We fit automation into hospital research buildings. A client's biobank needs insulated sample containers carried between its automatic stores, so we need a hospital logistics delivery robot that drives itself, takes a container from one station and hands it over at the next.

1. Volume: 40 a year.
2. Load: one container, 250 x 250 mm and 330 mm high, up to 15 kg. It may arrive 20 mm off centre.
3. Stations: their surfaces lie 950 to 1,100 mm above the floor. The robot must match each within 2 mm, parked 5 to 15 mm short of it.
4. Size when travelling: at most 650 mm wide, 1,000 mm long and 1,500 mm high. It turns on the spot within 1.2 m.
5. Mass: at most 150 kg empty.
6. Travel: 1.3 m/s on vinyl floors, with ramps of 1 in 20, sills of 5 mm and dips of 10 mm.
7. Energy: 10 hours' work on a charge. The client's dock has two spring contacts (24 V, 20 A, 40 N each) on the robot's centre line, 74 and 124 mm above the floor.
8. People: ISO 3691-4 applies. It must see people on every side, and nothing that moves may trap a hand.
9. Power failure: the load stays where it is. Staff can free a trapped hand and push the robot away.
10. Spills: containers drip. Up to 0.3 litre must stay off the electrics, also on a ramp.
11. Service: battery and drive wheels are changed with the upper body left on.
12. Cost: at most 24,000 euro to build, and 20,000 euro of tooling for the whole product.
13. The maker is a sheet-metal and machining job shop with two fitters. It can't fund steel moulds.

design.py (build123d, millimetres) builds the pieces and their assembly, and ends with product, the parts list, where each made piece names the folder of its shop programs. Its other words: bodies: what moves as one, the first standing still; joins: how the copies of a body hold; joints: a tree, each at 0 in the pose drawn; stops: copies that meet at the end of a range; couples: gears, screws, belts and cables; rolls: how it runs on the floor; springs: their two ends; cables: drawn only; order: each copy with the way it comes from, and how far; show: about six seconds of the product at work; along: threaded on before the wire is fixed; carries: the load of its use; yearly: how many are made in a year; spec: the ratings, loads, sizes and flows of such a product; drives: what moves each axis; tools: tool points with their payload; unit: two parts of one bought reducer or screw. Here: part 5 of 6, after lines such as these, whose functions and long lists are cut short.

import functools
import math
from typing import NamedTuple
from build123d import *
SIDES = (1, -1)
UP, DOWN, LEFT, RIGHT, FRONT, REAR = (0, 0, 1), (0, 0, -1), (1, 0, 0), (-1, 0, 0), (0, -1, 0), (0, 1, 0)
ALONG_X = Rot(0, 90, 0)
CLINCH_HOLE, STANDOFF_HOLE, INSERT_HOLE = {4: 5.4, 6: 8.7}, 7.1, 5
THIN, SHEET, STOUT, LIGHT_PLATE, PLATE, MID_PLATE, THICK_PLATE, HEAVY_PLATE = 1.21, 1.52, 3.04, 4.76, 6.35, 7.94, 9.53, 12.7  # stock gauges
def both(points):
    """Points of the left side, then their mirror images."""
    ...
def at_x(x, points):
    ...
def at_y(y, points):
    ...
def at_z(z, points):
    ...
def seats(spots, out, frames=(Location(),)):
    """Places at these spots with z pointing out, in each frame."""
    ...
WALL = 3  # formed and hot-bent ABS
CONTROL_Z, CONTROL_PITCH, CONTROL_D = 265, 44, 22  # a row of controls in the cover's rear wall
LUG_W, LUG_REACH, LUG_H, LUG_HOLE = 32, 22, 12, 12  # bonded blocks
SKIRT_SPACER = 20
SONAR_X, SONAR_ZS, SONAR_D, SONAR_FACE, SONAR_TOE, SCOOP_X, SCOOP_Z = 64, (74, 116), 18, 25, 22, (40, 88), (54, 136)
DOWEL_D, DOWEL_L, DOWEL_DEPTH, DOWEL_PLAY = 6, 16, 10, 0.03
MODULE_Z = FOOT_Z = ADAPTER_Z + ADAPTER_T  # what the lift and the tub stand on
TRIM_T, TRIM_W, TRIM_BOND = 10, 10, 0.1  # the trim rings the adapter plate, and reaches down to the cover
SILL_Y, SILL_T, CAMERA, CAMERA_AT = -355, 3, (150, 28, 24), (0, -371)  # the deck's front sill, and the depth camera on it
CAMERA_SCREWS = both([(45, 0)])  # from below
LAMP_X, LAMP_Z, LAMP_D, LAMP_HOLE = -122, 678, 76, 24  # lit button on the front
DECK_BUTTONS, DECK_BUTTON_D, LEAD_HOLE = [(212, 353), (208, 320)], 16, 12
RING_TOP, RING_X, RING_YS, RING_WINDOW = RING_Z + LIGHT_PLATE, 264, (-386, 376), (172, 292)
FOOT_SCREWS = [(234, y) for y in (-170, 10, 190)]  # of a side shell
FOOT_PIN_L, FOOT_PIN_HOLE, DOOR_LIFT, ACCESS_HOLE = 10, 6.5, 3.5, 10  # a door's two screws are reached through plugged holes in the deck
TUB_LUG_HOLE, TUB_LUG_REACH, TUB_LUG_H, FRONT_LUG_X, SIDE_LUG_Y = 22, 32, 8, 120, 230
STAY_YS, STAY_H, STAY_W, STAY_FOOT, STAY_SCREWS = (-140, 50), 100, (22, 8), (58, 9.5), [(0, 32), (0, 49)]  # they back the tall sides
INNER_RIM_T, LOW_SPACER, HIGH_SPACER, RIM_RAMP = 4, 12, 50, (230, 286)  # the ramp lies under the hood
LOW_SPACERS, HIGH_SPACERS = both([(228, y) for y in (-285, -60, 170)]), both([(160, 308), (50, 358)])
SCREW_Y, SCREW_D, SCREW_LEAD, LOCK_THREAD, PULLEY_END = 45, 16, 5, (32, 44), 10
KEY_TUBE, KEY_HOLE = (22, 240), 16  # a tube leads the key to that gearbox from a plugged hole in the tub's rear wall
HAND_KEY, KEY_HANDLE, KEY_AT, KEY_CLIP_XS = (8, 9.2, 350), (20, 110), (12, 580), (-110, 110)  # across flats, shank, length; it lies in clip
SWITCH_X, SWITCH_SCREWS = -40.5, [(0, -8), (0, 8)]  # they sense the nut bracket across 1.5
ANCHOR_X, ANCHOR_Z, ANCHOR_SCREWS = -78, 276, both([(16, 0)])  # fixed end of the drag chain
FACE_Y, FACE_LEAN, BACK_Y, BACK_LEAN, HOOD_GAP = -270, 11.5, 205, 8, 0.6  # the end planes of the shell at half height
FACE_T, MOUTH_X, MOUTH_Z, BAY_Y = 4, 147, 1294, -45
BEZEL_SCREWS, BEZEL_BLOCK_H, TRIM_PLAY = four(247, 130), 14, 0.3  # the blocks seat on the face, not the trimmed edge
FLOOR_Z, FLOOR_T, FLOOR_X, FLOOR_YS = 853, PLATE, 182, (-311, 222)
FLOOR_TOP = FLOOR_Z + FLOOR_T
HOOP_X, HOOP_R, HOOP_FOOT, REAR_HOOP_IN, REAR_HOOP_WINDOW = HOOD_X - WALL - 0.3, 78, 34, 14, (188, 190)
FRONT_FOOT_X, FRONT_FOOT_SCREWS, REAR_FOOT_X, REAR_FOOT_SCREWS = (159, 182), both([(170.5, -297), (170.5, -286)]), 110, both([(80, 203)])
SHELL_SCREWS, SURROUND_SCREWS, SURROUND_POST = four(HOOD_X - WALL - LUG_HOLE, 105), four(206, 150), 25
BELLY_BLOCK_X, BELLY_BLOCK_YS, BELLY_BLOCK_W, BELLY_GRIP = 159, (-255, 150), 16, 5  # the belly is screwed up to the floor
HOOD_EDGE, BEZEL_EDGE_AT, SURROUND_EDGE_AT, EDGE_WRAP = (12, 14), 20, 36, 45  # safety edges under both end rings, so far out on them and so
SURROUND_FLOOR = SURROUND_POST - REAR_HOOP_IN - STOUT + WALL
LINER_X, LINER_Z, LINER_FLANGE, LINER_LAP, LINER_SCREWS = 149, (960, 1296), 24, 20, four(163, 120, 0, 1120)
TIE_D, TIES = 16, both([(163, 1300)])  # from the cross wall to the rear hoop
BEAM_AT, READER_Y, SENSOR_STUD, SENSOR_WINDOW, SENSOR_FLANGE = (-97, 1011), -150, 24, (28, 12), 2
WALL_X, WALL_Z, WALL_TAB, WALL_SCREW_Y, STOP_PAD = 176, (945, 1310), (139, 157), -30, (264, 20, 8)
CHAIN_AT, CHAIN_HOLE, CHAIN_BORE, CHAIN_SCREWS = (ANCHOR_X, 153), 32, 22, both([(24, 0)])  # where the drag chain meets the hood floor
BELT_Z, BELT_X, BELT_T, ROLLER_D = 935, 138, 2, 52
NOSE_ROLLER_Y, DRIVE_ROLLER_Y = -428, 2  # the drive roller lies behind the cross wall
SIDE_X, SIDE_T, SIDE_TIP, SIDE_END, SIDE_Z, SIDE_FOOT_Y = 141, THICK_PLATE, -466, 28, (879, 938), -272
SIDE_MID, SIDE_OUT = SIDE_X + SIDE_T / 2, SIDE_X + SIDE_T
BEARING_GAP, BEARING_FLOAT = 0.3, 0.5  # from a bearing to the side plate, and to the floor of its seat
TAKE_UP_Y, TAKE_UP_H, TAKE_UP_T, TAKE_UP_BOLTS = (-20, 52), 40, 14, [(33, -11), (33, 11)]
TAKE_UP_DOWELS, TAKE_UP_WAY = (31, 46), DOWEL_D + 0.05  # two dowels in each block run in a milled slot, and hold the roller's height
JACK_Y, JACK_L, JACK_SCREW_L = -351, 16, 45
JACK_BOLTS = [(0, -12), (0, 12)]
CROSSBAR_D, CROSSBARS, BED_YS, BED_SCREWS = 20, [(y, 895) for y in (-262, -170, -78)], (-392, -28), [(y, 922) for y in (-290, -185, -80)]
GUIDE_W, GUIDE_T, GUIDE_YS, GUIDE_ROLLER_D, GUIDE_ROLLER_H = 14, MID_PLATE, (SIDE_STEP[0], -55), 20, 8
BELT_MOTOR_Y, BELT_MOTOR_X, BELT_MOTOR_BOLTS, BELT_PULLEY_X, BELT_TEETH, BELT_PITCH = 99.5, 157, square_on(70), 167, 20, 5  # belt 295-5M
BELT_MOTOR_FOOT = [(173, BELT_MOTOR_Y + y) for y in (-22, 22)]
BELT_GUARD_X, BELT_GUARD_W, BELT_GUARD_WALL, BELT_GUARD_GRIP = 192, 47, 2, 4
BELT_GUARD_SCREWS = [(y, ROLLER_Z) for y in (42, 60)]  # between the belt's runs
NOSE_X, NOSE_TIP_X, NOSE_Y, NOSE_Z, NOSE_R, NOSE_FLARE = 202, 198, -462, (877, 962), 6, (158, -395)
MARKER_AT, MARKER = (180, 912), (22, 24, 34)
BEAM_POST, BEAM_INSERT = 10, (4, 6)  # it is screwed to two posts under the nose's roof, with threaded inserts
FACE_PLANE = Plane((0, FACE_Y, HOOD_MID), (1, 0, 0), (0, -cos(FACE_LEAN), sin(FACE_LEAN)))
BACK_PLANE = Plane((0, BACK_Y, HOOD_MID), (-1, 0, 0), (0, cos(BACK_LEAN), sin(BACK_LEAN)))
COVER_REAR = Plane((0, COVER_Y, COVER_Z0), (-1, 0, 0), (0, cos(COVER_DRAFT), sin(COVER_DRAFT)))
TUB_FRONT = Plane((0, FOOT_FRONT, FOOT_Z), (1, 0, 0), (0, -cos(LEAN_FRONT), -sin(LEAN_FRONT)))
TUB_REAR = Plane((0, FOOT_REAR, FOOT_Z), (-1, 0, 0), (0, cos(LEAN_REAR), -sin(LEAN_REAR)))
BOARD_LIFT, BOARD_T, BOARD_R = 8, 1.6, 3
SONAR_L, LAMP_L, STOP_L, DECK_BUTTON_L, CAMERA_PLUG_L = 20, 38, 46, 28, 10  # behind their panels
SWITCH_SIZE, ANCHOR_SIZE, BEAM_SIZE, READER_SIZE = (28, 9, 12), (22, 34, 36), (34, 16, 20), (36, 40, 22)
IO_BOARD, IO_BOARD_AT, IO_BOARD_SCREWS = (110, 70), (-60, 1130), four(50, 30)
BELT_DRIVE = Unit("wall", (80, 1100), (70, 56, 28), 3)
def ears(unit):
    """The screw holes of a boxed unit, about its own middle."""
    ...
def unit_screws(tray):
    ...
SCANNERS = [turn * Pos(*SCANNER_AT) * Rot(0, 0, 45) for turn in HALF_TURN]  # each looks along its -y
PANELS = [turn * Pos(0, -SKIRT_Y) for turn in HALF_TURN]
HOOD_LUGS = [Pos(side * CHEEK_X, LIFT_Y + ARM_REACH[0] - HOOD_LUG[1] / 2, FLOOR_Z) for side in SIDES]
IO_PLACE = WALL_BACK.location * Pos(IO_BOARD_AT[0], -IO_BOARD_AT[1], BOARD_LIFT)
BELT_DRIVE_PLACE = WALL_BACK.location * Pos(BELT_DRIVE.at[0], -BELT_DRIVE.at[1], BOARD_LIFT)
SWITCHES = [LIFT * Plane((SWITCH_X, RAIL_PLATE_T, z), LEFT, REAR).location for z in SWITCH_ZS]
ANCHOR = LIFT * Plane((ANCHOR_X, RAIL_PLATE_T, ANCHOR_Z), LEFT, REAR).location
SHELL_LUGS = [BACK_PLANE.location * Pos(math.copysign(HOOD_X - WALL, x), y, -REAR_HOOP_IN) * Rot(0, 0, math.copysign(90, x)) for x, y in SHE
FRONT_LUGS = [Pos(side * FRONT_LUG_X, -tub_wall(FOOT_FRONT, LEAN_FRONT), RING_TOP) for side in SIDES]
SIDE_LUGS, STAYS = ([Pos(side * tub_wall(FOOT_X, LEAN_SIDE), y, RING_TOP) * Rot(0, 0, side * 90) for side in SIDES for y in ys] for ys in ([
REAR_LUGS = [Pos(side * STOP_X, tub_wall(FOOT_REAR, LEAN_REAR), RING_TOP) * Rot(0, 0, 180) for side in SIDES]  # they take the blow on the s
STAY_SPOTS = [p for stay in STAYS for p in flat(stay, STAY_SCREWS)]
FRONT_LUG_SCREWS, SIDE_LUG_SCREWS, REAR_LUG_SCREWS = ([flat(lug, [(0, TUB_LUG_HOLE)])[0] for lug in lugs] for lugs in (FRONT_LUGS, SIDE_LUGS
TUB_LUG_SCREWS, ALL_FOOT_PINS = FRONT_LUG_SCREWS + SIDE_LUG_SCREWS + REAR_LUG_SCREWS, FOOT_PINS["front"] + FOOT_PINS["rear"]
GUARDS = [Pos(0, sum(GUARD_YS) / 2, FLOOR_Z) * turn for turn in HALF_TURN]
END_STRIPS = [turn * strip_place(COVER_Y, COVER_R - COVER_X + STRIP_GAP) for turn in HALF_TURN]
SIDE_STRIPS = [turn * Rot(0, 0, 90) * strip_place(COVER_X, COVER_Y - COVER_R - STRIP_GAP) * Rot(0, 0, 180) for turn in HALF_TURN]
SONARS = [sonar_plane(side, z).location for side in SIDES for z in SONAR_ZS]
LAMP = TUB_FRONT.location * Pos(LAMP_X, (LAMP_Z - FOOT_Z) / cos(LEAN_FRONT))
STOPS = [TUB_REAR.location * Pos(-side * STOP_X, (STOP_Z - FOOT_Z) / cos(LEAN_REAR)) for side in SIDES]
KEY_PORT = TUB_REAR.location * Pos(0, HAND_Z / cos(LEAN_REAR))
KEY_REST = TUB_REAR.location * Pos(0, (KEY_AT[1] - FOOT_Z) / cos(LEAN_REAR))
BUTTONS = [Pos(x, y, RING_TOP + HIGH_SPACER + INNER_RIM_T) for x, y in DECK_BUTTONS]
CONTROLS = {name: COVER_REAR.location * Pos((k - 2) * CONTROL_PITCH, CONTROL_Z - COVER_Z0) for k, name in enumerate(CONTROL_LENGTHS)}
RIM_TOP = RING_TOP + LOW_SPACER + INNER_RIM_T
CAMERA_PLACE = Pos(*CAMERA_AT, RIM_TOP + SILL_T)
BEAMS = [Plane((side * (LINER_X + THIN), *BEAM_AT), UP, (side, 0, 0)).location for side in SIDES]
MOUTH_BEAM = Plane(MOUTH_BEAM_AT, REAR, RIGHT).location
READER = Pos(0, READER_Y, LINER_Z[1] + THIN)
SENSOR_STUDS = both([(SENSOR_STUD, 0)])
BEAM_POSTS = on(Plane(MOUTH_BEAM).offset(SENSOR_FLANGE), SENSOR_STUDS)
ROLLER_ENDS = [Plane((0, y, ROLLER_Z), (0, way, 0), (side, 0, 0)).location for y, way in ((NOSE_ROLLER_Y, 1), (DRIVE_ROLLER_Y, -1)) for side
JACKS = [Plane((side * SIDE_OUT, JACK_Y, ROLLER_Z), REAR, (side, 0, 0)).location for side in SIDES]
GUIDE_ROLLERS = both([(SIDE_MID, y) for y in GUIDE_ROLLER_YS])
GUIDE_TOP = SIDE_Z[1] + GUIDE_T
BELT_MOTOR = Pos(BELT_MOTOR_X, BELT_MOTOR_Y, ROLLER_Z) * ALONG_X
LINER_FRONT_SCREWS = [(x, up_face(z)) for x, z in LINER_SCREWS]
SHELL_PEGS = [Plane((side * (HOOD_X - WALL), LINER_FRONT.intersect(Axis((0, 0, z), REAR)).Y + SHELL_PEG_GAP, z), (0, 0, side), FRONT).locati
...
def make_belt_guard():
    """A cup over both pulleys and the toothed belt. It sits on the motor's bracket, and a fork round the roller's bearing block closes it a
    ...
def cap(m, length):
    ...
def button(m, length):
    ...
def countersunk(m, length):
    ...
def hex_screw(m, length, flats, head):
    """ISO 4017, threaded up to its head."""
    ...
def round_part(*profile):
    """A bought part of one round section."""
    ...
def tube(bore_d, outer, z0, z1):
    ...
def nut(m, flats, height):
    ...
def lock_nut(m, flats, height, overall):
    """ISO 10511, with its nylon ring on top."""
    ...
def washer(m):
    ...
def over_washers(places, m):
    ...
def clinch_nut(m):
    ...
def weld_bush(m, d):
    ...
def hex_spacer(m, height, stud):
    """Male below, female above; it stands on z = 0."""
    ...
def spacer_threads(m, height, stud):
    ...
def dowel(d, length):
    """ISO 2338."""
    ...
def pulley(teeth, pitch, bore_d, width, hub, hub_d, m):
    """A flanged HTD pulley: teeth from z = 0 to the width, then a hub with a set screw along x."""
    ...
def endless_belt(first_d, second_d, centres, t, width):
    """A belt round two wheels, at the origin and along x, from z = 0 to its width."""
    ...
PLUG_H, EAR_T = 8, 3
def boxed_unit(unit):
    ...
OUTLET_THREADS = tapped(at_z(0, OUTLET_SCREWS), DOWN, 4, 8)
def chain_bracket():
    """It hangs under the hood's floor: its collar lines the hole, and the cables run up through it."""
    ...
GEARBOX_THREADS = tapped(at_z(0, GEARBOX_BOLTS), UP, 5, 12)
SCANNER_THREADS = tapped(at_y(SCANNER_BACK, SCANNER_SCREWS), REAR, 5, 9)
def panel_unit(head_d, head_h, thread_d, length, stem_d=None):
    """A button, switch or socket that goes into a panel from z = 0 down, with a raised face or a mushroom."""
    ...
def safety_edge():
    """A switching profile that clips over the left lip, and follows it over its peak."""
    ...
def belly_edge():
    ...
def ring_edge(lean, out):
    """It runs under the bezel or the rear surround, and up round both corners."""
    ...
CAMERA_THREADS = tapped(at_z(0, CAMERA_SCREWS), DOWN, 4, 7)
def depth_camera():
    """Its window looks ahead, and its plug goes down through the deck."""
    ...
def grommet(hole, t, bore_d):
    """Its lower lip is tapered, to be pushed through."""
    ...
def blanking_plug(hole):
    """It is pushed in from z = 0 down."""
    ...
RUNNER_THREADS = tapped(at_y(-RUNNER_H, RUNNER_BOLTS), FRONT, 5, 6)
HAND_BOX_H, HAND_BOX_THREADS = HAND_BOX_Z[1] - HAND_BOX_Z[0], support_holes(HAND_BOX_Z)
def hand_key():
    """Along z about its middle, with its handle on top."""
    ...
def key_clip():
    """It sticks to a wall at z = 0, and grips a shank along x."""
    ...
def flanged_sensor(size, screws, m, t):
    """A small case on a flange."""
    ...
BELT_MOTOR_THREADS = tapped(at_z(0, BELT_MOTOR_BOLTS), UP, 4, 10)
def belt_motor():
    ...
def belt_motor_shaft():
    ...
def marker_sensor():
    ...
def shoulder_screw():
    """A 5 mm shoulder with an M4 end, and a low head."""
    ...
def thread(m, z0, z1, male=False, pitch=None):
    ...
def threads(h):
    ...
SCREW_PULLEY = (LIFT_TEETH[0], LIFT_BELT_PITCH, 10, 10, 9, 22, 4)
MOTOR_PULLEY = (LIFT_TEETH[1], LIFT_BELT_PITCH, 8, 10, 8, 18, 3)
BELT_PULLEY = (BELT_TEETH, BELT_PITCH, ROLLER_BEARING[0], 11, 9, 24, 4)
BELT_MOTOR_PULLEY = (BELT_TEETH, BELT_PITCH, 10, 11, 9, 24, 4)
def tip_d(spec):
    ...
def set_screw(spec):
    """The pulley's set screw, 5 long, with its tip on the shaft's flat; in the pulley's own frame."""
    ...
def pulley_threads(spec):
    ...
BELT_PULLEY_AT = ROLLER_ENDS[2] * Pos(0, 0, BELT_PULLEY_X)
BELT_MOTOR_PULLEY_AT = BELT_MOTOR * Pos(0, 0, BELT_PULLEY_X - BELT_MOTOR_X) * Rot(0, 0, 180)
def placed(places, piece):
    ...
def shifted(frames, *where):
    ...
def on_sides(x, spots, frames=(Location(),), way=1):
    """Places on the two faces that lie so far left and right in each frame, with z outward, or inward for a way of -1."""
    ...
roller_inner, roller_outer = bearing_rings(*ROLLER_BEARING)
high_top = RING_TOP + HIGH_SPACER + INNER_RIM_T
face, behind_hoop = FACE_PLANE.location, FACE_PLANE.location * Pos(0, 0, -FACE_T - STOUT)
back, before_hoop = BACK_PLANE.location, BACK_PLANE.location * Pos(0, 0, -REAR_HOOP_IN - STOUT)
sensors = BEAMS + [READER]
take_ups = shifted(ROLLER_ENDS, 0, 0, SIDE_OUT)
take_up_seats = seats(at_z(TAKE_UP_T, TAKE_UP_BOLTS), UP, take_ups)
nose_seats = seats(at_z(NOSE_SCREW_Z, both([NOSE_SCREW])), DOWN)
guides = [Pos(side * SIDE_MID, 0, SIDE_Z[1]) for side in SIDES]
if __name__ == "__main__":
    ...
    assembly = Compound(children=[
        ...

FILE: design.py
        *placed(seats(at_z(FLOOR_Z - 10, HOOD_DOWELS), UP), dowel(5, 16)),  # Hood dowel
        *placed(SWITCHES, flanged_sensor(SWITCH_SIZE, SWITCH_SCREWS, 3, 3)),  # Lift switch
        *placed(seats(at_z(3, SWITCH_SCREWS), UP, SWITCHES), cap(3, 8)),  # Switch screw
        ANCHOR * flanged_sensor(ANCHOR_SIZE, ANCHOR_SCREWS, 4, 4),  # Chain anchor-1
        *placed(seats(at_z(4, ANCHOR_SCREWS), UP, [ANCHOR]), cap(4, 10)),  # Anchor screw
        # tub
        Pos(0, 0, FOOT_Z - TRIM_T) * make_trim(),  # Trim-1
        TUB_FRONT.location * make_tub_front(),  # Tub front-1
        TUB_LEFT.location * make_tub_left(),  # Tub left-1
        TUB_RIGHT.location * make_tub_right(),  # Tub right-1
        TUB_REAR.location * make_tub_rear(),  # Tub rear-1
        *placed(FRONT_LUGS, make_front_lug()),  # Front lug
        *placed(SIDE_LUGS, make_side_lug()),  # Side lug
        *placed(STAYS, make_side_stay()),  # Side stay
        *placed(REAR_LUGS, make_rear_lug()),  # Rear lug
        *placed(seats(at_z(FOOT_Z + WALL, both(FOOT_SCREWS)), UP), button(4, 10)),  # Tub foot screw
        *placed(seats(at_z(RING_TOP + TUB_LUG_H, TUB_LUG_SCREWS), UP), button(4, 14)),  # Tub lug screw
        *placed(seats(at_z(RING_TOP + STAY_FOOT[1], STAY_SPOTS), UP), button(4, 14)),  # Stay screw
        LAMP * panel_unit(LAMP_D, 9, LAMP_HOLE, LAMP_L),  # Lit button-1
        LAMP * Pos(0, 0, -WALL - 6) * nut(LAMP_HOLE, 32, 6),  # Lit button nut-1
        *placed(STOPS, panel_unit(40, 30, 22, STOP_L, 29)),  # Stop button
        *placed(shifted(STOPS, 0, 0, -WALL - 5), nut(22, 27, 5)),  # Stop button nut
        KEY_PORT * blanking_plug(KEY_HOLE),  # Key plug-1
        *placed([KEY_REST * Pos(x, 0) for x in KEY_CLIP_XS], key_clip()),  # Key clip
        KEY_REST * Pos(0, 0, KEY_AT[0]) * ALONG_X * hand_key(),  # Hand key-1
        *placed(seats(at_z(RING_TOP, LOW_SPACERS), UP), hex_spacer(4, LOW_SPACER, 6)),  # Low spacer
        *placed(seats(at_z(RING_TOP, HIGH_SPACERS), UP), hex_spacer(4, HIGH_SPACER, 6)),  # High spacer
        Pos(0, 0, RING_TOP) * make_inner_rim(),  # Inner rim-1
        Pos(0, 0, RIM_TOP) * make_deck_sill(),  # Deck sill-1
        Pos(0, DECK_SLOT_Y, RIM_TOP) * make_deck_kerb(),  # Deck kerb-1
        CAMERA_PLACE * depth_camera(),  # Depth camera-1
        *placed(seats(at_z(-SILL_T - INNER_RIM_T, CAMERA_SCREWS), DOWN, [CAMERA_PLACE]), button(4, 12)),  # Camera screw
        safety_edge(),  # Left safety edge-1
        mirror(safety_edge(), Plane.YZ),  # Right safety edge-1
        *placed(seats(at_z(RIM_TOP + SILL_T, FRONT_LUG_SCREWS) + at_z(high_top, REAR_LUG_SCREWS), UP), blanking_plug(ACCESS_HOLE)),  # Deck plug
        *placed(seats(at_z(RIM_TOP, LOW_SPACERS) + at_z(high_top, HIGH_SPACERS), UP), button(4, 10)),  # Rim screw
        *placed(BUTTONS, panel_unit(22, 3, DECK_BUTTON_D, DECK_BUTTON_L)),  # Deck button
        *placed(shifted(BUTTONS, 0, 0, -INNER_RIM_T - 3), nut(DECK_BUTTON_D, 19, 3)),  # Deck button nut
        # conveyor
        *placed([Pos(side * SIDE_MID) for side in SIDES], make_side_plate()),  # Side plate
        *placed(seats(at_x(0, CROSSBARS), LEFT), make_crossbar()),  # Crossbar
        *placed(on_sides(SIDE_OUT, CROSSBARS), button(6, 20)),  # Crossbar screw
        make_slider_bed(),  # Slider bed-1
        *placed(on_sides(SIDE_X - SHEET, BED_SCREWS, way=-1), clinch_nut(4)),  # Bed nut
        *placed(on_sides(SIDE_OUT, BED_SCREWS), button(4, 14)),  # Bed screw
        *placed(ROLLER_ENDS[::2], make_roller()),  # Roller
        *placed(shifted(ROLLER_ENDS[:2] + ROLLER_ENDS[3:], 0, 0, BELT_X), make_roller_stub()),  # Roller stub
        ROLLER_ENDS[2] * Pos(0, 0, BELT_X) * make_drive_stub(),  # Drive stub-1
        ROLLER_ENDS[0] * Pos(0, 0, -BELT_X) * endless_belt(ROLLER_D, ROLLER_D, DRIVE_ROLLER_Y - NOSE_ROLLER_Y, BELT_T, 2 * BELT_X),  # Belt-1
        *placed(shifted(take_ups, 0, 0, BEARING_GAP), roller_inner),  # Roller bearing inner
        *placed(shifted(take_ups, 0, 0, BEARING_GAP), roller_outer),  # Roller bearing outer
        *placed(take_ups, make_bearing_block()),  # Bearing block
        *placed(seats([(u, 0, DOWEL_DEPTH) for u in TAKE_UP_DOWELS], DOWN, take_ups), dowel(DOWEL_D, DOWEL_L)),  # Bearing block dowel
        *placed(take_up_seats, washer(5)),  # Bearing block washer
        *placed(over_washers(take_up_seats, 5), cap(5, 22)),  # Bearing block screw
        *placed(JACKS, make_jack_block()),  # Jack block
        *placed(seats(at_z(HEAVY_PLATE, JACK_BOLTS), UP, JACKS), button(5, 20)),  # Jack block screw
        *placed(seats([(NOSE_ROLLER_Y + TAKE_UP_Y[1] - JACK_Y + JACK_SCREW_L, 0, HEAVY_PLATE / 2)], LEFT, JACKS), hex_screw(5, JACK_SCREW_L, 8, 3.5)),  # Jack screw
        *placed(seats([(JACK_L / 2, 0, HEAVY_PLATE / 2)], LEFT, JACKS), nut(5, 8, 2.5)),  # Jack nut
        *placed(guides, make_guide_bar()),  # Guide bar
        *placed(seats(at_z(GUIDE_T, GUIDE_SCREWS), UP, guides), countersunk(4, 16)),  # Guide screw
        *placed(seats(at_z(GUIDE_TOP + 0.1, GUIDE_ROLLERS), UP), make_guide_roller()),  # Guide roller
        *placed(seats(at_z(GUIDE_TOP, GUIDE_ROLLERS), UP), shoulder_screw()),  # Guide roller screw
        BELT_PULLEY_AT * pulley(*BELT_PULLEY),  # Roller pulley-1
        BELT_PULLEY_AT * set_screw(BELT_PULLEY),  # Roller pulley set screw-1
        make_belt_motor_bracket(),  # Belt motor bracket-1
        *placed(seats(at_z(FLOOR_TOP + STOUT, BELT_MOTOR_FOOT), UP), clinch_nut(4)),  # Motor bracket nut
        *placed(seats(at_z(FLOOR_Z, BELT_MOTOR_FOOT), DOWN), button(4, 12)),  # Motor bracket screw
        BELT_MOTOR * belt_motor(),  # Belt motor-1
        BELT_MOTOR * Rot(0, 0, 180) * belt_motor_shaft(),  # Belt motor shaft-1
        *placed(seats(at_z(STOUT, BELT_MOTOR_BOLTS), UP, [BELT_MOTOR]), button(4, 10)),  # Belt motor screw
        BELT_MOTOR_PULLEY_AT * pulley(*BELT_MOTOR_PULLEY),  # Belt motor pulley-1
        BELT_MOTOR_PULLEY_AT * set_screw(BELT_MOTOR_PULLEY),  # Belt motor set screw-1
        BELT_PULLEY_AT * Pos(0, 0, 1) * Rot(0, 0, 180) * endless_belt(tip_d(BELT_PULLEY), tip_d(BELT_PULLEY), BELT_MOTOR_Y - DRIVE_ROLLER_Y, 1.3, 9),  # Toothed belt-1
        make_belt_guard(),  # Belt guard-1
        *placed(seats(at_x(BELT_MOTOR_X, BELT_GUARD_SCREWS), RIGHT), clinch_nut(4)),  # Belt guard nut
        *placed(seats(at_x(BELT_GUARD_SEAT + BELT_GUARD_GRIP, BELT_GUARD_SCREWS), LEFT), cap(4, 10)),  # Belt guard screw
        # hood
        Pos(0, 0, FLOOR_Z) * make_hood_floor(),  # Hood floor-1
        *placed(seats(at_z(FLOOR_TOP, HOOD_BOLTS), UP), cap(5, 16)),  # Hood bolt
        *placed(HOOD_LUGS, make_hood_lug()),  # Hood lug
        *placed(seats(at_z(FLOOR_TOP, HOOD_LUG_SPOTS), UP), countersunk(5, 20)),  # Hood lug screw
        *placed(seats(HOOD_LUG_BOLTS, FRONT, HOOD_LUGS), cap(5, 25)),  # Hood front bolt
        Pos(*CHAIN_AT, FLOOR_Z) * chain_bracket(),  # Chain bracket-1
        *placed(seats(at_z(-4, CHAIN_SCREWS), DOWN, [Pos(*CHAIN_AT, FLOOR_Z)]), cap(4, 10)),  # Chain bracket screw
        Pos(0, 0, FLOOR_TOP) * make_drip_tray(),  # Drip tray-1
        *placed(seats(at_z(FLOOR_Z, SIDE_FOOT_SCREWS), DOWN), countersunk(4, 16)),  # Conveyor screw
        make_front_hoop(),  # Front hoop-1
        make_rear_hoop(),  # Rear hoop-1
        *placed(seats(at_z(FLOOR_TOP + STOUT, FRONT_FOOT_SCREWS + REAR_FOOT_SCREWS), UP), clinch_nut(4)),  # Hoop nut
        *placed(seats(at_z(FLOOR_Z, FRONT_FOOT_SCREWS + REAR_FOOT_SCREWS), DOWN), countersunk(4, 12)),  # Hoop screw
        face * make_hood_face(),  # Face-1
        behind_hoop * Pos(MARKER_LEAD) * grommet(LEAD_HOLE, FACE_T + STOUT, LEAD_HOLE - 4),  # Face grommet-1
        face * make_bezel(),  # Bezel-1
        face * ring_edge(FACE_LEAN, BEZEL_EDGE_AT),  # Front safety edge-1
        *placed([face * Pos(x, y) * Rot(0, 0, 0 if x > 0 else 180) for x, y in BEZEL_SCREWS], make_bezel_block()),  # Bezel block
        *placed(seats(at_z(0, BEZEL_SCREWS), DOWN, [face]), tube(4, INSERT_HOLE, -8, 0)),  # Insert
        *placed(seats(at_z(0, BEZEL_SCREWS), DOWN, [behind_hoop]), cap(4, 14)),  # Face screw
        make_left_nose(),  # Left nose-1
        make_right_nose(),  # Right nose-1
        *placed(nose_seats, washer(4)),  # Nose washer
        *placed(over_washers(nose_seats, 4), cap(4, 12)),  # Nose screw
        Pos(-MARKER_AT[0], NOSE_Y + WALL, MARKER_AT[1]) * marker_sensor(),  # Marker sensor-1
        *placed(seats(BEAM_POSTS, LEFT), tube(3, BEAM_INSERT[0], -BEAM_INSERT[1], 0)),  # Nose insert
        *placed(seats(at_z(0, SENSOR_STUDS), DOWN, [MOUTH_BEAM]), cap(3, 8)),  # Beam screw
        make_liner(),  # Liner-1
        make_liner_side(),  # Liner side-1
        *placed(seats(at_z(-THIN, SENSOR_STUDS), UP, sensors), round_part((0, 0), (3, 0), (3, 8, 0.36), (0, 8))),  # Sensor stud
        *placed(BEAMS + [MOUTH_BEAM], flanged_sensor(BEAM_SIZE, SENSOR_STUDS, 3, SENSOR_FLANGE)),  # Light beam
        READER * flanged_sensor(READER_SIZE, SENSOR_STUDS, 3, SENSOR_FLANGE),  # Code reader-1
        *placed(seats(at_z(SENSOR_FLANGE, SENSOR_STUDS), UP, sensors), lock_nut(3, 5.5, 2.4, 4)),  # Sensor nut
        make_cross_wall(),  # Cross wall-1
        *placed(seats(at_y(BAY_Y - THIN, LINER_SCREWS), FRONT) + seats(at_z(-THIN, LINER_FRONT_SCREWS), DOWN, [behind_hoop]), clinch_nut(4)),  # Liner nut
        *placed(seats(at_y(BAY_Y + STOUT, LINER_SCREWS), REAR), button(4, 8)),  # Liner rear screw
        *placed(seats(at_z(STOUT, LINER_FRONT_SCREWS), UP, [behind_hoop]), countersunk(4, 8)),  # Liner front screw
        *placed([Pos(p) for p in at_y(BAY_Y + STOUT, TIES)], make_hood_tie()),  # Hood tie
        *placed(seats(at_y(BAY_Y, TIES), FRONT) + seats(TIE_ENDS, tuple(BACK_PLANE.z_dir)), button(5, 12)),  # Tie screw
        *placed(seats(at_z(SIDE_Z[1] + STOUT, WALL_SCREWS), UP), cap(4, 10)),  # Wall screw
        Plane((0, BAY_Y, SIDE_Z[1] + STOP_PAD[1] / 2 + 1), LEFT, FRONT).location * make_rear_stop(),  # Rear stop-1
        *placed(seats(at_y(BAY_Y + STOUT, IO_BOARD_SPOTS), REAR), weld_bush(3, 6)),  # Board bush
        IO_PLACE * make_io_board(),  # IO board-1
        *placed(seats(at_z(BOARD_T, IO_BOARD_SCREWS), UP, [IO_PLACE]), cap(3, 6)),  # IO board screw
        *placed(seats(at_y(BAY_Y + STOUT, BELT_DRIVE_SPOTS), REAR), weld_bush(4, 7.1)),  # Drive bush
        BELT_DRIVE_PLACE * boxed_unit(BELT_DRIVE),  # Belt drive-1
        *placed(seats(at_z(EAR_T, ears(BELT_DRIVE)), UP, [BELT_DRIVE_PLACE]), cap(4, 8)),  # Belt drive screw
        make_hood_shell(),  # Hood shell-1
        *placed(SHELL_LUGS, make_lug()),  # Shell lug
        *placed(SHELL_PEGS, make_shell_peg()),  # Shell peg
        *placed([Pos(x, y, FLOOR_Z) for x, y in BELLY_SCREWS[:2]], make_front_belly_block()),  # Front belly block
        *placed([Pos(x, y, FLOOR_Z) for x, y in BELLY_SCREWS[2:]], make_rear_belly_block()),  # Rear belly block

        *placed(seats(at_z(FLOOR_Z - BELLY_GRIP, BELLY_SCREWS), DOWN), button(4, 12)),  # Belly screw
        *placed(BELLY_EDGES, belly_edge()),  # Belly safety edge
        *placed(seats(at_z(0, SHELL_SCREWS), DOWN, [before_hoop]), clinch_nut(4)),  # Shell nut
        *placed(seats(at_z(LUG_H - REAR_HOOP_IN, SHELL_SCREWS), UP, [back]), button(4, 20)),  # Shell screw
        *placed(seats(at_z(0, SURROUND_SCREWS), UP, [before_hoop]), tube(4, STANDOFF_HOLE, 0, SURROUND_POST)),  # Surround standoff
        back * make_rear_surround(),  # Rear surround-1
        back * ring_edge(BACK_LEAN, SURROUND_EDGE_AT),  # Rear safety edge-1
        *placed(seats(at_z(SURROUND_FLOOR, SURROUND_SCREWS), UP, [back]), button(4, 10)),  # Surround screw
        *placed(GUARDS, make_guard()),  # Guard
        *placed(GUARDS, make_guard_side()),  # Guard side
        *placed(seats(at_z(FLOOR_Z - SHEET, GUARD_SCREWS), DOWN), button(4, 6)),  # Guard screw
    ])


# ================================================================ the product
SKIN, BASE_GREY, BLACK, ALU, STEEL = "#d6d6d3 paint", "#c4c4c2 paint", "black plastic", "aluminium", "zinc steel"
AL6061, AL5052, S235, C45, INOX = "aluminium 6061-T6", "aluminium 5052-H32", "mild steel S235", "steel C45", "stainless steel 304"


def made(material, finish, *names, **more):
    return {name: {"folder": name.lower().replace(" ", "_"), "material": material, "finish": finish, **more} for name in names}


def standard(size, *names, **more):
    return {name: {"bought": size, **more} for name in names}


def bought(name, what, material, finish, grams, **more):
    return {name: {"bought": what, "material": material, "finish": finish, "grams": grams, **more}}


def panel_threads(d, nut_h):
    return {"threads": [thread(d, 0, -16, True, 1)]}, {"threads": [thread(d, 0, nut_h, False, 1)]}


WHEEL_GEARMOTOR = "brushless servo gearmotor 24 V 200 W, 0.64 N m at 3000 rpm, with brake, its hand release for a Bowden cable (20 N, 2 mm), 1024-line safety encoder and right-angle gearbox 15:1, hollow output 14"
LIFT_SERVO = "servo motor 24 V 100 W, 40 flange, 0.32 N m, with power-off brake and absolute encoder"
SCREW_BRAKE_UNIT = "spring-applied brake 24 V 7 W, 1 N m, bore 10 with a flat"  # hood and load turn the screw back with 0.3 N m
SAFETY_EDGE = "clip-on safety edge 24 V 0.1 W, 690 long, trips at 25 N, with its 8k2 end resistor"
HOOD_SAFETY_EDGE = "self-adhesive safety edge 12 x 14, 24 V 0.1 W, trips at 25 N, 7 of overtravel"
HAND_GEARBOX = "bevel gearbox 1:1, 5 N m, hollow shaft 15 with keyway, input with hexagon socket 8"
FOAM_TAPE = "self-adhesive foam sealing tape 6 x 4, closed-cell EPDM"
BELT_GEARMOTOR = "brushless motor 24 V 30 W with gearhead 75:1 and Hall sensors"
CASTER, BALL_SCREW, GUIDEWAY = "swivel caster 125 x 32, polyurethane, 75 kg", "ball screw 16 x 5 with flanged nut and wipers, ends machined", "profile rail 20 x 420 with two sealed runner blocks"
PIECES = {
    **made(S235, "dark grey paint", "Chassis plate", "Keel", "Bulkhead", "Side web"),
    **made(S235, STEEL, "Battery stop", "Scanner bracket", "Belt motor bracket"),
    **made(AL6061, ALU, "Deck", "Front tray", "Rear tray", "Upper tray", "Drive arm", "Pivot block", "Bearing housing", "Wheel hub", "Adapter plate", "Frame ring", "Rail plate", "Gusset",
           "Foot block", "Top block", "Bearing cap", "Motor plate", "Nut bracket", "Carriage plate", "Carriage cheek", "Hood floor", "Side plate", "Crossbar", "Roller", "Bearing block", "Jack block",
           "Side stay", "Hood tie"),
    **made(AL6061, "#2b2b2d paint", "Guide bar"),
    **made("aluminium 6063-T6", ALU, "Post"),
    **made(AL5052, ALU, "Front hoop", "Rear hoop"),
    **made(AL5052, SKIN, "Cross wall"),
    **made(AL5052, "black paint", "Guard"),
    **made(C45, "blackened steel", "Pivot pin", "Wheel shaft", "Bearing spacer", "Seal sleeve", "Hub washer", "Screw spacer", "Roller stub", "Drive stub"),
    **made(C45, STEEL, "Spring rod"),
    **made("spring steel", "blackened steel", "Drive spring"),
    **made(INOX, "stainless steel", "Slider bed", "Drip tray"),
    **made(INOX, "#77797a paint", "Liner", "Liner side"),
    **made("copper", "black nickel", "Charging pad"),
    **made("rubber NBR", "black rubber", "Arm buffer", "Lift buffer", "Battery pad", "Rear stop", "Deck kerb"),
    **made("acetal (POM)", "white plastic", "Guide roller"),
    **made("FR4", "green plastic", "Power board", "IO board"),
    **made("ABS", BASE_GREY, "Base cover", "Skirt"),
    **made("ABS", SKIN, "Tub front", "Tub left", "Tub right", "Tub rear", "Hood shell", "Face"),
    **made("ABS", "#8b8c8e paint", "Bezel"),
    **made("ABS", "#454344 paint", "Rear surround"),
    **made("ABS", "#1b1c1e plastic", "Inner rim"),
    **made("ABS", "#353638 plastic", "Deck sill"),
    **made("ABS", "white plastic", "Front lug", "Side lug", "Rear lug", "Bezel block"),
    **made("ABS", "white plastic", "Skirt lug", "Shell lug", folder="lug"),
    **made("acrylic", "#12346a plastic", "Trim"),
    **made("PC", "#2ee6ff plastic", "End diffuser", "Side diffuser"),
    **made("PA12", "#15181f paint", "Bumper"),
    **made("PA12", BASE_GREY, "Front panel", "Rear panel"),
    **made("PA12", SKIN, "Left nose", "Right nose"),
    **made("PA12", BLACK, "Belt guard"),
    **made("ABS", "white plastic", "Shell peg", "Front belly block", "Rear belly block"),
    **made(AL6061, ALU, "Hood lug", "Key tube"),
    **made(AL5052, ALU, "Drip shield"),
    **made(AL5052, "black paint", "Guard side"),
    **made("rubber NBR", "black rubber", "Window kerb"),
    **standard("ISO4762 M3x6", "Power board screw", "IO board screw"),
    **standard("ISO4762 M3x8", "Switch screw", "Beam screw"),
    **standard("ISO4762 M3x30", "Screw brake screw"),
    **standard("ISO4762 M4x6", "Terminal screw"),
    **standard("ISO4762 M4x8", "Front unit screw", "Rear unit screw", "Upper unit screw", "Pad screw", "Belt drive screw"),
    **standard("ISO4762 M4x10", "Anchor screw", "Wall screw", "Chain bracket screw", "Belt guard screw"),
    **standard("ISO4762 M4x12", "Cap screw", "Lift motor screw", "Nose screw"),
    **standard("ISO4762 M4x14", "Face screw"),
    **standard("ISO4762 M5x10", "Scanner screw", "Scanner foot screw"),
    **standard("ISO4762 M5x16", "Runner screw", "Hood bolt"),
    **standard("ISO4762 M5x20", "Tray screw", "Rail screw", "Nut screw"),
    **standard("ISO4762 M5x22", "Bearing block screw"),
    **standard("ISO4762 M5x25", "Hood front bolt"),
    **standard("ISO4762 M5x40", "Gearbox screw"),
    **standard("ISO4017 M5x16", "Motor plate screw"),
    **standard("ISO4017 M5x45", "Jack screw"),
    **standard("ISO4762 M6x16", "Hub screw"),
    **standard("ISO4762 M6x20", "Lift foot screw"),
    **standard("ISO4762 M6x25", "Gusset screw", "Support screw", "Bracket screw"),
    **standard("ISO4762 M8x20", "Pivot screw", "Rod screw"),
    **standard("ISO4762 M10x20", "Module bolt"),
    **standard("ISO7380 M4x6", "Guard screw"),
    **standard("ISO7380 M4x8", "Liner rear screw", "Shield screw"),
    **standard("ISO7380 M4x10", "Cover screw", "Belt motor screw", "Battery stop screw", "Tub foot screw"),
    **standard("ISO7380 M4x10", "Rim screw", "Surround screw", finish="blackened steel"),
    **standard("ISO7380 M4x12", "Motor bracket screw", "Camera screw", "Belly screw"),
    **standard("ISO7380 M4x14", "Panel screw", "Tub lug screw", "Stay screw", "Bed screw"),
    **standard("ISO7380 M4x20", "Skirt screw", "Shell screw"),
    **standard("ISO7380 M5x12", "Tie screw"),
    **standard("ISO7380 M5x20", "Jack block screw", "Cheek screw"),
    **standard("ISO7380 M6x20", "Crossbar screw"),
    **standard("ISO7380 M8x12", "Caster screw"),
    **standard("ISO7380 M8x20", "Post head screw"),
    **standard("ISO10642 M4x8", "Liner front screw"),
    **standard("ISO10642 M4x10", "Battery socket screw"),
    **standard("ISO10642 M4x12", "Hoop screw"),
    **standard("ISO10642 M4x16", "Conveyor screw"),
    **standard("ISO10642 M4x16", "Guide screw", finish="blackened steel"),
    **standard("ISO10642 M5x20", "Hood lug screw"),
    **standard("ISO10642 M6x20", "Deck screw"),
    **standard("ISO10642 M8x25", "Post foot screw"),
    **standard("ISO4026 M3x5", "Motor pulley set screw"),
    **standard("ISO4026 M4x5", "Screw pulley set screw", "Roller pulley set screw", "Belt motor set screw"),
    **standard("ISO10511 M3", "Sensor nut"),
    **standard("ISO7040 M8", "Rod nut"),
    **standard("ISO4035 M5", "Jack nut"),
    **standard("ISO7089 M4", "Terminal washer", "Nose washer"),
    **standard("ISO7089 M5", "Motor plate washer", "Runner washer", "Bearing block washer"),
    **standard("ISO2338 5x16", "Hood dowel"),
    **standard("ISO2338 6x10", "Door pin"),
    **standard("ISO2338 6x16", "Pivot dowel", "Bearing block dowel"),
    **standard("ISO2338 8x18", "Module dowel"),
    **standard("DIN6799 9", "Pivot clip"),
    **standard("CLINCH M4", "Motor bracket nut", "Belt guard nut", "Hoop nut", "Shell nut", "Keel nut", "Battery stop nut"),
    **standard("CLINCH M4", "Bed nut", "Liner nut"),  # of the hardened kind for stainless sheet
    **standard("CLINCH M6", "Deck nut"),
    **standard("INSERT M3x6", "Nose insert"),
    **standard("INSERT M4x8", "Insert"),
    **standard("STUD M3x8", "Sensor stud"),  # of the hardened kind for stainless sheet
    **standard("STANDOFF M4x10", "Cover standoff"),
    **standard("STANDOFF M4x25", "Surround standoff"),
    **standard("BEARING 6001", "Roller bearing inner", "Roller bearing outer"),
    **standard("BEARING 6000", "Top bearing inner", "Top bearing outer"),
    **bought("Wheel bearing inner", "ball bearing 6904-2RS 20x37x9", "steel", "steel", 12),
    **bought("Wheel bearing outer", "ball bearing 6904-2RS 20x37x9", "steel", "steel", 25),
    **bought("Thrust bearing inner", "angular contact ball bearing 7001 12x28x8", "steel", "steel", 7),
    **bought("Thrust bearing outer", "angular contact ball bearing 7001 12x28x8", "steel", "steel", 15),
    **bought("Lock nut", "self-locking bearing nut M12x1, 19 across flats", "steel", "blackened steel", 12, threads=[thread(12, 0, 8, False, 1)]),
    **bought("Lip seal", "shaft seal 25x37x7", "rubber NBR", "black rubber", 6),
    **bought("Pivot bush", "flanged bush 12x16x12, sintered bronze", "bronze", "bronze", 9),
    **bought("Pivot diamond pin", "diamond locating pin, head 6 with lands 1 wide, shank 8 m6, 16 long, hardened and ground", "steel", "steel", 5),
    **bought("Screw circlip", "circlip DIN 471 10x1", "spring steel", "blackened steel", 0.4),
    **bought("Hub key", "parallel key DIN 6885 A 6x6x16", "steel", "steel", 4),
    **bought("Gearbox key", "parallel key DIN 6885 A 5x5x25", "steel", "steel", 5),
    **bought("Hand gear key", "parallel key DIN 6885 A 5x5x25", "steel", "steel", 5),
    **bought("Rod washer", "washer ISO 7093 8", "steel", STEEL, 6),
    **bought("Drive bush", "weld bush ISO 13918 IT 7.1x8, M4", "aluminium", ALU, 0.6, threads=[thread(4, BOARD_LIFT, 2)]),
    **bought("Board bush", "weld bush ISO 13918 IT 6x8, M3", "aluminium", ALU, 0.5, threads=[thread(3, BOARD_LIFT, 2)]),
    **bought("Tray spacer", "round spacer 5.3x10x8", "aluminium", ALU, 1),
    **bought("Board spacer", "hexagon spacer M3x8, male and female", "brass", "brass", 2, threads=spacer_threads(3, BOARD_LIFT, 5)),
    **bought("Low spacer", "hexagon spacer M4x12, male and female", "steel", STEEL, 4, threads=spacer_threads(4, LOW_SPACER, 6)),
    **bought("Shield spacer", "hexagon spacer M4x12, male and female", "steel", STEEL, 4, threads=spacer_threads(4, LOW_SPACER, 6)),
    **bought("Skirt spacer", "hexagon spacer M4x20, male and female", "steel", STEEL, 7, threads=spacer_threads(4, SKIRT_SPACER, 6)),
    **bought("High spacer", "hexagon spacer M4x50, male and female", "steel", STEEL, 16, threads=spacer_threads(4, HIGH_SPACER, 6)),
    **bought("Guide roller screw", "shoulder screw 5 x 8, M4, low head", "stainless steel", "stainless steel", 3, threads=[thread(4, 0, -7, True)]),
    **bought("Tyre", "press-on polyurethane tyre 125x40, on a steel band 105", "polyurethane", "dark grey rubber", 330),
    **bought("Caster plate", CASTER, "steel", STEEL, 420),
    **bought("Caster fork", CASTER, "steel", STEEL, 480),
    **bought("Caster wheel", CASTER, "polyurethane", "#a9aaa6 plastic", 380),
    **bought("Wheel gearbox", WHEEL_GEARMOTOR, "aluminium", "black paint", 1150, threads=threads(GEARBOX_THREADS)),
    **bought("Gearbox output", WHEEL_GEARMOTOR, "steel", "steel", 165),
    **bought("Wheel stator", WHEEL_GEARMOTOR, "aluminium", "dark grey paint", 850),
    **bought("Wheel rotor", WHEEL_GEARMOTOR, "steel", "steel", 400),
    **bought("Wheel brake", WHEEL_GEARMOTOR, "steel", STEEL, 420),
    **bought("Wheel encoder", WHEEL_GEARMOTOR, "plastic", BLACK, 70),
    **bought("Lift stator", LIFT_SERVO, "aluminium", "black paint", 330),
    **bought("Lift rotor", LIFT_SERVO, "steel", "steel", 150),
    **bought("Lift brake", LIFT_SERVO, "steel", STEEL, 200),
    **bought("Lift encoder", LIFT_SERVO, "plastic", "red plastic", 40),
    **bought("Screw brake", SCREW_BRAKE_UNIT, "steel", STEEL, 270),
    **bought("Screw brake disc", SCREW_BRAKE_UNIT, "steel", "steel", 30),
    **bought("Hand gearbox", HAND_GEARBOX, "aluminium", ALU, 420, threads=threads(HAND_BOX_THREADS)),
    **bought("Hand gear hub", HAND_GEARBOX, "steel", "steel", 130),
    **bought("Hand shaft", HAND_GEARBOX, "steel", "steel", 30),
    **bought("Hand key", "T-handle hexagon key 8 x 350", "steel", "blackened steel", 210),
    **bought("Key clip", "self-adhesive spring clip for 9", "PA6", BLACK, 3),
    **bought("Key plug", "push-in blanking plug for a 16 hole", "rubber", "red rubber", 2),
    **bought("Deck plug", "push-in blanking plug for a 10 hole", "rubber", "#353638 rubber", 0.6),
    **bought("Cover seal", FOAM_TAPE, "foam", "black rubber", 8),
    **bought("Hatch seal", FOAM_TAPE, "foam", "black rubber", 7),
    **bought("Belt motor", BELT_GEARMOTOR, "aluminium", "dark grey paint", 880, threads=threads(BELT_MOTOR_THREADS)),
    **bought("Belt motor shaft", BELT_GEARMOTOR, "steel", "steel", 40),
    **bought("Ball screw", BALL_SCREW, "steel", "steel", 580, threads=[thread(12, *LOCK_THREAD, True, 1)]),
    **bought("Ball nut", BALL_SCREW, "steel", "steel", 190),
    **bought("Rail", GUIDEWAY, "steel", "steel", 930),
    **bought("Runner", GUIDEWAY, "steel", "steel", 300, threads=threads(RUNNER_THREADS)),
    **bought("Screw pulley", "timing pulley HTD 3M, 60 teeth, bore 10", "aluminium", ALU, 78, threads=pulley_threads(SCREW_PULLEY)),
    **bought("Motor pulley", "timing pulley HTD 3M, 20 teeth, bore 8", "aluminium", ALU, 11, threads=pulley_threads(MOTOR_PULLEY)),
    **bought("Roller pulley", "timing pulley HTD 5M, 20 teeth, bore 12", "aluminium", ALU, 30, threads=pulley_threads(BELT_PULLEY)),
    **bought("Belt motor pulley", "timing pulley HTD 5M, 20 teeth, bore 10", "aluminium", ALU, 32, threads=pulley_threads(BELT_MOTOR_PULLEY)),
    **bought("Lift belt", "toothed belt HTD 267-3M-9", "rubber", "black rubber", 6),
    **bought("Toothed belt", "toothed belt HTD 295-5M-9", "rubber", "black rubber", 10),
    **bought("Belt", "conveyor belt 276 x 1023 x 2, polyurethane on polyester, with a spiral lace", "rubber", "#2a2a2c rubber", 650),  # opened at its lace to be changed
    **bought("Battery", "lithium battery pack 24 V 60 Ah with protection board, thermistor, CAN, fused outlet and blind-mate plug", "plastic", "#24509a plastic", 12750),
    **bought("Battery socket", "blind-mate battery socket with floating contacts, 24 V 100 A", "plastic", BLACK, 210, threads=threads(OUTLET_THREADS)),
    **bought("Depth camera", "depth camera 24 V 4 W, Ethernet with PoE, range 0.3 to 4 m, sealed", "aluminium", "black paint", 170, threads=threads(CAMERA_THREADS)),
    **bought("Left safety edge", SAFETY_EDGE, "rubber EPDM", "#d0d0cd rubber", 52),
    **bought("Right safety edge", SAFETY_EDGE, "rubber EPDM", "#d0d0cd rubber", 52),
    **bought("Front safety edge", f"{HOOD_SAFETY_EDGE}, 490 long, wired through", "rubber EPDM", "black rubber", 50),
    **bought("Belly safety edge", f"{HOOD_SAFETY_EDGE}, 470 long, wired through", "rubber EPDM", "black rubber", 48),
    **bought("Rear safety edge", f"{HOOD_SAFETY_EDGE}, 490 long, with its 8k2 end resistor", "rubber EPDM", "black rubber", 50),
    **bought("Network switch", "Ethernet switch 24 V 3 W, five gigabit ports", "aluminium", "dark grey paint", 160),
    **bought("Scanner", "safety laser scanner 270 degrees, 24 V 8 W, with scan data over Ethernet", "plastic", BLACK, 1200, threads=threads(SCANNER_THREADS)),
    **bought("Computer", "fanless computer 24 V 25 W with CAN, LIN and Ethernet", "aluminium", "dark grey paint", 950),
    **bought("Safety controller", "dual-channel safety controller 24 V 4 W, with two encoder inputs", "plastic", "yellow plastic", 380),
    **bought("Inertial sensor", "inertial sensor, USB, 5 V 0.3 W", "aluminium", "orange paint", 45),
    **bought("Motor controller", "dual brushless motor controller 24 V, 2 x 30 A peak, with brake outputs, logic supply and safe torque off", "aluminium", "black paint", 620),
    **bought("Contactor", "two-pole contactor 60 A, coil 24 V 2 W, with mirror contact", "plastic", "grey plastic", 190),
    **bought("Precharge relay", "precharge relay, coil 24 V 0.5 W, with a 10 ohm resistor", "plastic", BLACK, 60),
    **bought("Charge diode", "ideal diode 24 V 30 A, two inlets, with a signal output for each", "aluminium", "black paint", 70),
    **bought("Pad terminal", "flag ring terminal M4 for 4 mm2, 30 A", "copper", "tin", 2),
    **bought("Lift drive", "servo drive 24 V, 15 A peak, with two brake outputs, safe direction, torque monitor and CAN", "aluminium", "black paint", 380),
    **bought("Router", "wireless router 24 V 5 W, two Ethernet ports, one with PoE", "plastic", "white plastic", 180),
    **bought("Terminal block", "plug-in terminal block, 18 ways, 15 A, with a 6 A fuse for the drag chain", "plastic", "grey plastic", 220),
    **bought("Belt drive", "brushless motor driver 24 V, 4 A peak", "aluminium", "black paint", 150),
    **bought("Sonar", "ultrasonic sensor 24 V 0.3 W, LIN, M18", "plastic", BLACK, 14, **panel_threads(SONAR_D, 4)[0]),
    **bought("Sonar nut", "panel nut M18x1", "plastic", BLACK, 2, **panel_threads(SONAR_D, 4)[1]),
    **bought("Lift switch", "inductive proximity switch 24 V 0.2 W, two outputs, 4 mm range on all metals", "plastic", "orange plastic", 15),
    **bought("Light beam", "photoelectric sensor 24 V 0.5 W", "plastic", BLACK, 20),  # sender and receiver in the bay; the mouth's has background suppression, set to 150
    **bought("Code reader", "fixed code reader 5 V 1 W", "plastic", BLACK, 50),
    **bought("Marker sensor", "optical marker sensor 24 V 1 W", "plastic", BLACK, 25),
    **bought("End light", "cyan LED tape 24 V 2 W, self-adhesive", "plastic", "#2ee6ff plastic", 8),
    **bought("Side light", "cyan LED tape 24 V 3.5 W, self-adhesive", "plastic", "#2ee6ff plastic", 14),
    **bought("Chain anchor", "drag chain end bracket with plug, 24 V 6 A", "plastic", BLACK, 40),
    **bought("Deck grommet", "cable grommet for a 40 hole", "rubber", "black rubber", 6),
    **bought("Chain bracket", "drag chain end bracket with strain relief", "plastic", BLACK, 25),
    **bought("Ring grommet", "cable grommet for a 12 hole, groove 5", "rubber", "black rubber", 1),
    **bought("Face grommet", "cable grommet for a 12 hole, groove 7", "rubber", "black rubber", 1),
    **bought("Charge socket", "charging socket 24 V 20 A, with a pilot contact, M22", "plastic", BLACK, 30, **panel_threads(CONTROL_D, 5)[0]),
    **bought("Isolator", "battery isolator switch 24 V 100 A, M22", "plastic", "red plastic", 90, **panel_threads(CONTROL_D, 5)[0]),
    **bought("Main fuse", "thermal circuit breaker 60 A 32 V, push to reset, M22", "plastic", BLACK, 60, **panel_threads(CONTROL_D, 5)[0]),
    **bought("Brake release", "latching rotary pull for two Bowden cables, drum 10, with a 24 V break contact, M22", "plastic", "yellow plastic", 60, **panel_threads(CONTROL_D, 5)[0]),
    **bought("Sounder", "sounder 24 V 0.5 W, 80 dB, M22", "plastic", BLACK, 20, **panel_threads(CONTROL_D, 5)[0]),
    **bought("Inlet nut", "panel nut M22x1", "brass", "brass", 9, **panel_threads(CONTROL_D, 5)[1]),
    **bought("Lit button", "illuminated push button 76, two break contacts, 24 V 0.5 W, M24", "plastic", "#8f94ff plastic", 45, **panel_threads(LAMP_HOLE, 6)[0]),
    **bought("Lit button nut", "panel nut M24x1", "plastic", BLACK, 4, **panel_threads(LAMP_HOLE, 6)[1]),
    **bought("Stop button", "mushroom emergency stop button 22, two break contacts, 24 V 2 A", "plastic", "red plastic", 50, **panel_threads(22, 5)[0]),
    **bought("Stop button nut", "panel nut M22x1", "plastic", BLACK, 3, **panel_threads(22, 5)[1]),
    **bought("Deck button", "stainless push button 16, 24 V 1 A", "stainless steel", "stainless steel", 16, **panel_threads(DECK_BUTTON_D, 3)[0]),
    **bought("Deck button nut", "panel nut M16x1", "brass", "brass", 3, **panel_threads(DECK_BUTTON_D, 3)[1]),
}


# ---------------------------------------------------------------- order of assembly
def copies(name, *numbers):
    """copies("Pin", 4) are Pin-1 to Pin-4; copies("Pin", 3, 4) are Pin-3 and Pin-4."""
    first, last = (1, *numbers)[-2:] if numbers else (1, 1)
    return [f"{name}-{k}" for k in range(first, last + 1)]


def share(name, each, k):
    """The kth lot of so many copies."""
    return copies(name, each * (k - 1) + 1, each * k)


def start(*names):
    return {"put": list(names)}


def put(names, way, travel=40):
    return {"put": [names] if isinstance(names, str) else names, "from": list(way), "travel": travel}


def group(name, steps, way=None, travel=0, path=None):
    """Built on the bench, then put in."""
    return [{"group": name, "steps": steps}, {"put": ["@" + name], "path": path} if path else put("@" + name, way, travel)]


def out_of(place):
    return tuple(place.z_axis.direction)


def against(way):
    return tuple(-v for v in way)


def drive_unit(k, side):
    out, inward = (side, 0, 0), (-side, 0, 0)
    one = lambda name: f"{name}-{k}"
    bearing = lambda n: [f"Wheel bearing {ring}-{2 * k - 2 + n}" for ring in ("inner", "outer")]
    hub_unit = [start(one("Bearing housing")), put(bearing(1), inward), put(one("Wheel shaft"), inward, 140), put(one("Bearing spacer"), out, 80), put(bearing(2), out, 60),
                put(one("Seal sleeve"), out), put(one("Lip seal"), out), put([one("Hub key"), one("Gearbox key")], DOWN, 20)]
    return [start(one("Drive arm")), put(f"Pivot bush-{2 * k - 1}", LEFT), put(f"Pivot bush-{2 * k}", RIGHT), *group(f"hub unit {k}", hub_unit, out, 90),
            put([one(name) for name in ("Wheel gearbox", "Gearbox output", "Wheel stator", "Wheel rotor", "Wheel brake", "Wheel encoder")], inward, 60), put(share("Gearbox screw", 4, k), out, 60),
            *group(f"wheel {k}", [start(one("Wheel hub")), put(one("Tyre"), out, 50)], out, 50), put(one("Hub washer"), out), put(one("Hub screw"), out),
            put(one("Pivot block"), UP, 70), put([one("Pivot dowel"), one("Pivot diamond pin")], UP), put(one("Pivot pin"), out, 70), put(one("Pivot clip"), DOWN, 25)]


def sonars(k):
    ways = [out_of(PANELS[k] * place) for place in SONARS]
    return [step for n, way in enumerate(ways, 4 * k + 1) for step in (put(f"Sonar-{n}", way), put(f"Sonar nut-{n}", against(way), 20))]


def sideways(name, k, way=1, travel=20):
    """Four fasteners at the keel's front or rear end, two a side, from outside, or from inside for a way of -1."""
    turn = (1, -1)[k - 1] * way
    return [put(share(name, 2, 2 * k - 1), (turn, 0, 0), travel), put(share(name, 2, 2 * k), (-turn, 0, 0), travel)]


def battery_stop(k, way):
    stop = [start(f"Battery stop-{k}"), *sideways("Battery stop nut", k, -1), put(f"Battery pad-{k}", against(way))]
    return [*group(f"battery stop {k}", stop, way, 240), *sideways("Battery stop screw", k)]


def tray_steps(name, k, units):
    return [put(share("Tray spacer", 4, k), UP), *group(f"{name.lower()} electrics", [start(f"{name} tray-1"), *units], UP, 420), put(share("Tray screw", 4, k), UP)]


def tub_side(name, lugs, way, screws):
    """Its foot is screwed down at once, from inside, while the tub is still open."""
    return [*group(name.lower(), [start(f"{name}-1"), put(lugs, against(way))], way, 120), put(copies("Tub foot screw", *screws), UP, 30)]


def tub_door(name, lugs, way, fittings):
    """It is pushed in under the deck, and set down on its pins."""
    return group(name.lower(), [start(f"{name}-1"), put(lugs, against(way)), *fittings], path=[[0, 0, DOOR_LIFT], [0, 120 * way[1], 0]])


FACE_OUT, BACK_OUT = tuple(FACE_PLANE.z_dir), tuple(BACK_PLANE.z_dir)
BASE_STEPS = [
    start("Chassis plate-1"), *group("keel", [start("Keel-1"), *sideways("Keel nut", 1, -1), *sideways("Keel nut", 2, -1)], DOWN, 40),
    put(copies("Bulkhead", 2), UP), put("Side web-1", LEFT, 60), put("Side web-2", RIGHT, 60),
    put(copies("Deck nut", 4) + copies("Cover standoff", 4), DOWN, 15),  # they are pressed in before the bulkheads are welded
    *[put([f"Caster {part}-{k}" for part in ("plate", "fork", "wheel")], DOWN) for k in (1, 2, 3, 4)], put(copies("Caster screw", 16), DOWN, 170),
    put(copies("Spring rod", 2), DOWN), put(copies("Rod screw", 2), UP), put(copies("Arm buffer", 2), DOWN, 110), put(copies("Drive spring", 2), DOWN, 160),
    *[step for k, side in enumerate(SIDES, 1) for step in group(f"drive unit {k}", drive_unit(k, side), DOWN, 260)], put(copies("Pivot screw", 4), UP),
    put(copies("Arm buffer", 3, 4), DOWN), put(copies("Rod washer", 2), DOWN), put(copies("Rod nut", 2), DOWN),
    *battery_stop(1, FRONT), put("Battery socket-1", FRONT, 240), put(copies("Battery socket screw", 2), DOWN), put("Battery-1", REAR, 600), *battery_stop(2, REAR),
    put(copies("Skirt spacer", 2), DOWN),
    *[step for k in (1, 2) for step in group(f"scanner {k}", [start(f"Scanner-{k}"), put(f"Scanner bracket-{k}", UP, 100),
                                                             put(share("Scanner screw", 2, k), tuple(SCANNERS[k - 1].y_axis.direction))], UP, 260)], put(copies("Scanner foot screw", 4), UP),
    *tray_steps("Front", 1, [put(["Computer-1", "Safety controller-1", "Inertial sensor-1", "Network switch-1", "Charge diode-1"], UP),
                             put(copies("Front unit screw", len(unit_screws("front"))), UP)]),
    *tray_steps("Rear", 2, [put(["Motor controller-1", "Precharge relay-1", *copies("Contactor", 2)], UP), put(copies("Rear unit screw", len(unit_screws("rear"))), UP),
                            put(copies("Board spacer", 4), UP), put("Power board-1", UP), put(copies("Power board screw", 4), UP)]),
    put("Deck-1", UP), put(copies("Deck screw", 4), UP), put(copies("Module dowel", 2), UP),
    *group("cover", [start("Base cover-1"), *[put(f"{name} {part}-{k}", out_of(place)) for name, places in (("End", END_STRIPS), ("Side", SIDE_STRIPS))
                                              for k, place in enumerate(places, 1) for part in ("light", "diffuser")], put("Bumper-1", (1, 1, 0)), put("Bumper-2", (-1, -1, 0)),
                     put([f"{name}-1" for name in CONTROLS], tuple(COVER_REAR.z_dir), 60), put(copies("Inlet nut", len(CONTROLS)), against(COVER_REAR.z_dir), 50)], UP, 230),
    put(copies("Cover screw", 4), UP), put(["Cover seal-1", "Hatch seal-1"], UP),
    *[step for k, side in enumerate(SIDES, 1) for step in group(f"skirt {k}", [start(f"Skirt-{k}"), put(share("Skirt lug", 4, k), (-side, 0, 0))], (side, 0, 0), 100)],
    put(copies("Skirt screw", 8), DOWN, 30),
    *group("front panel", [start("Front panel-1"), put(copies("Charging pad", 2), FRONT), put(copies("Pad screw", 4), REAR),
                           *[put(copies(name, 2), REAR) for name in ("Pad terminal", "Terminal washer", "Terminal screw")], *sonars(0)], FRONT, 100), *sideways("Panel screw", 1),
    *group("rear panel", [start("Rear panel-1"), *sonars(1)], REAR, 100), *sideways("Panel screw", 2)]
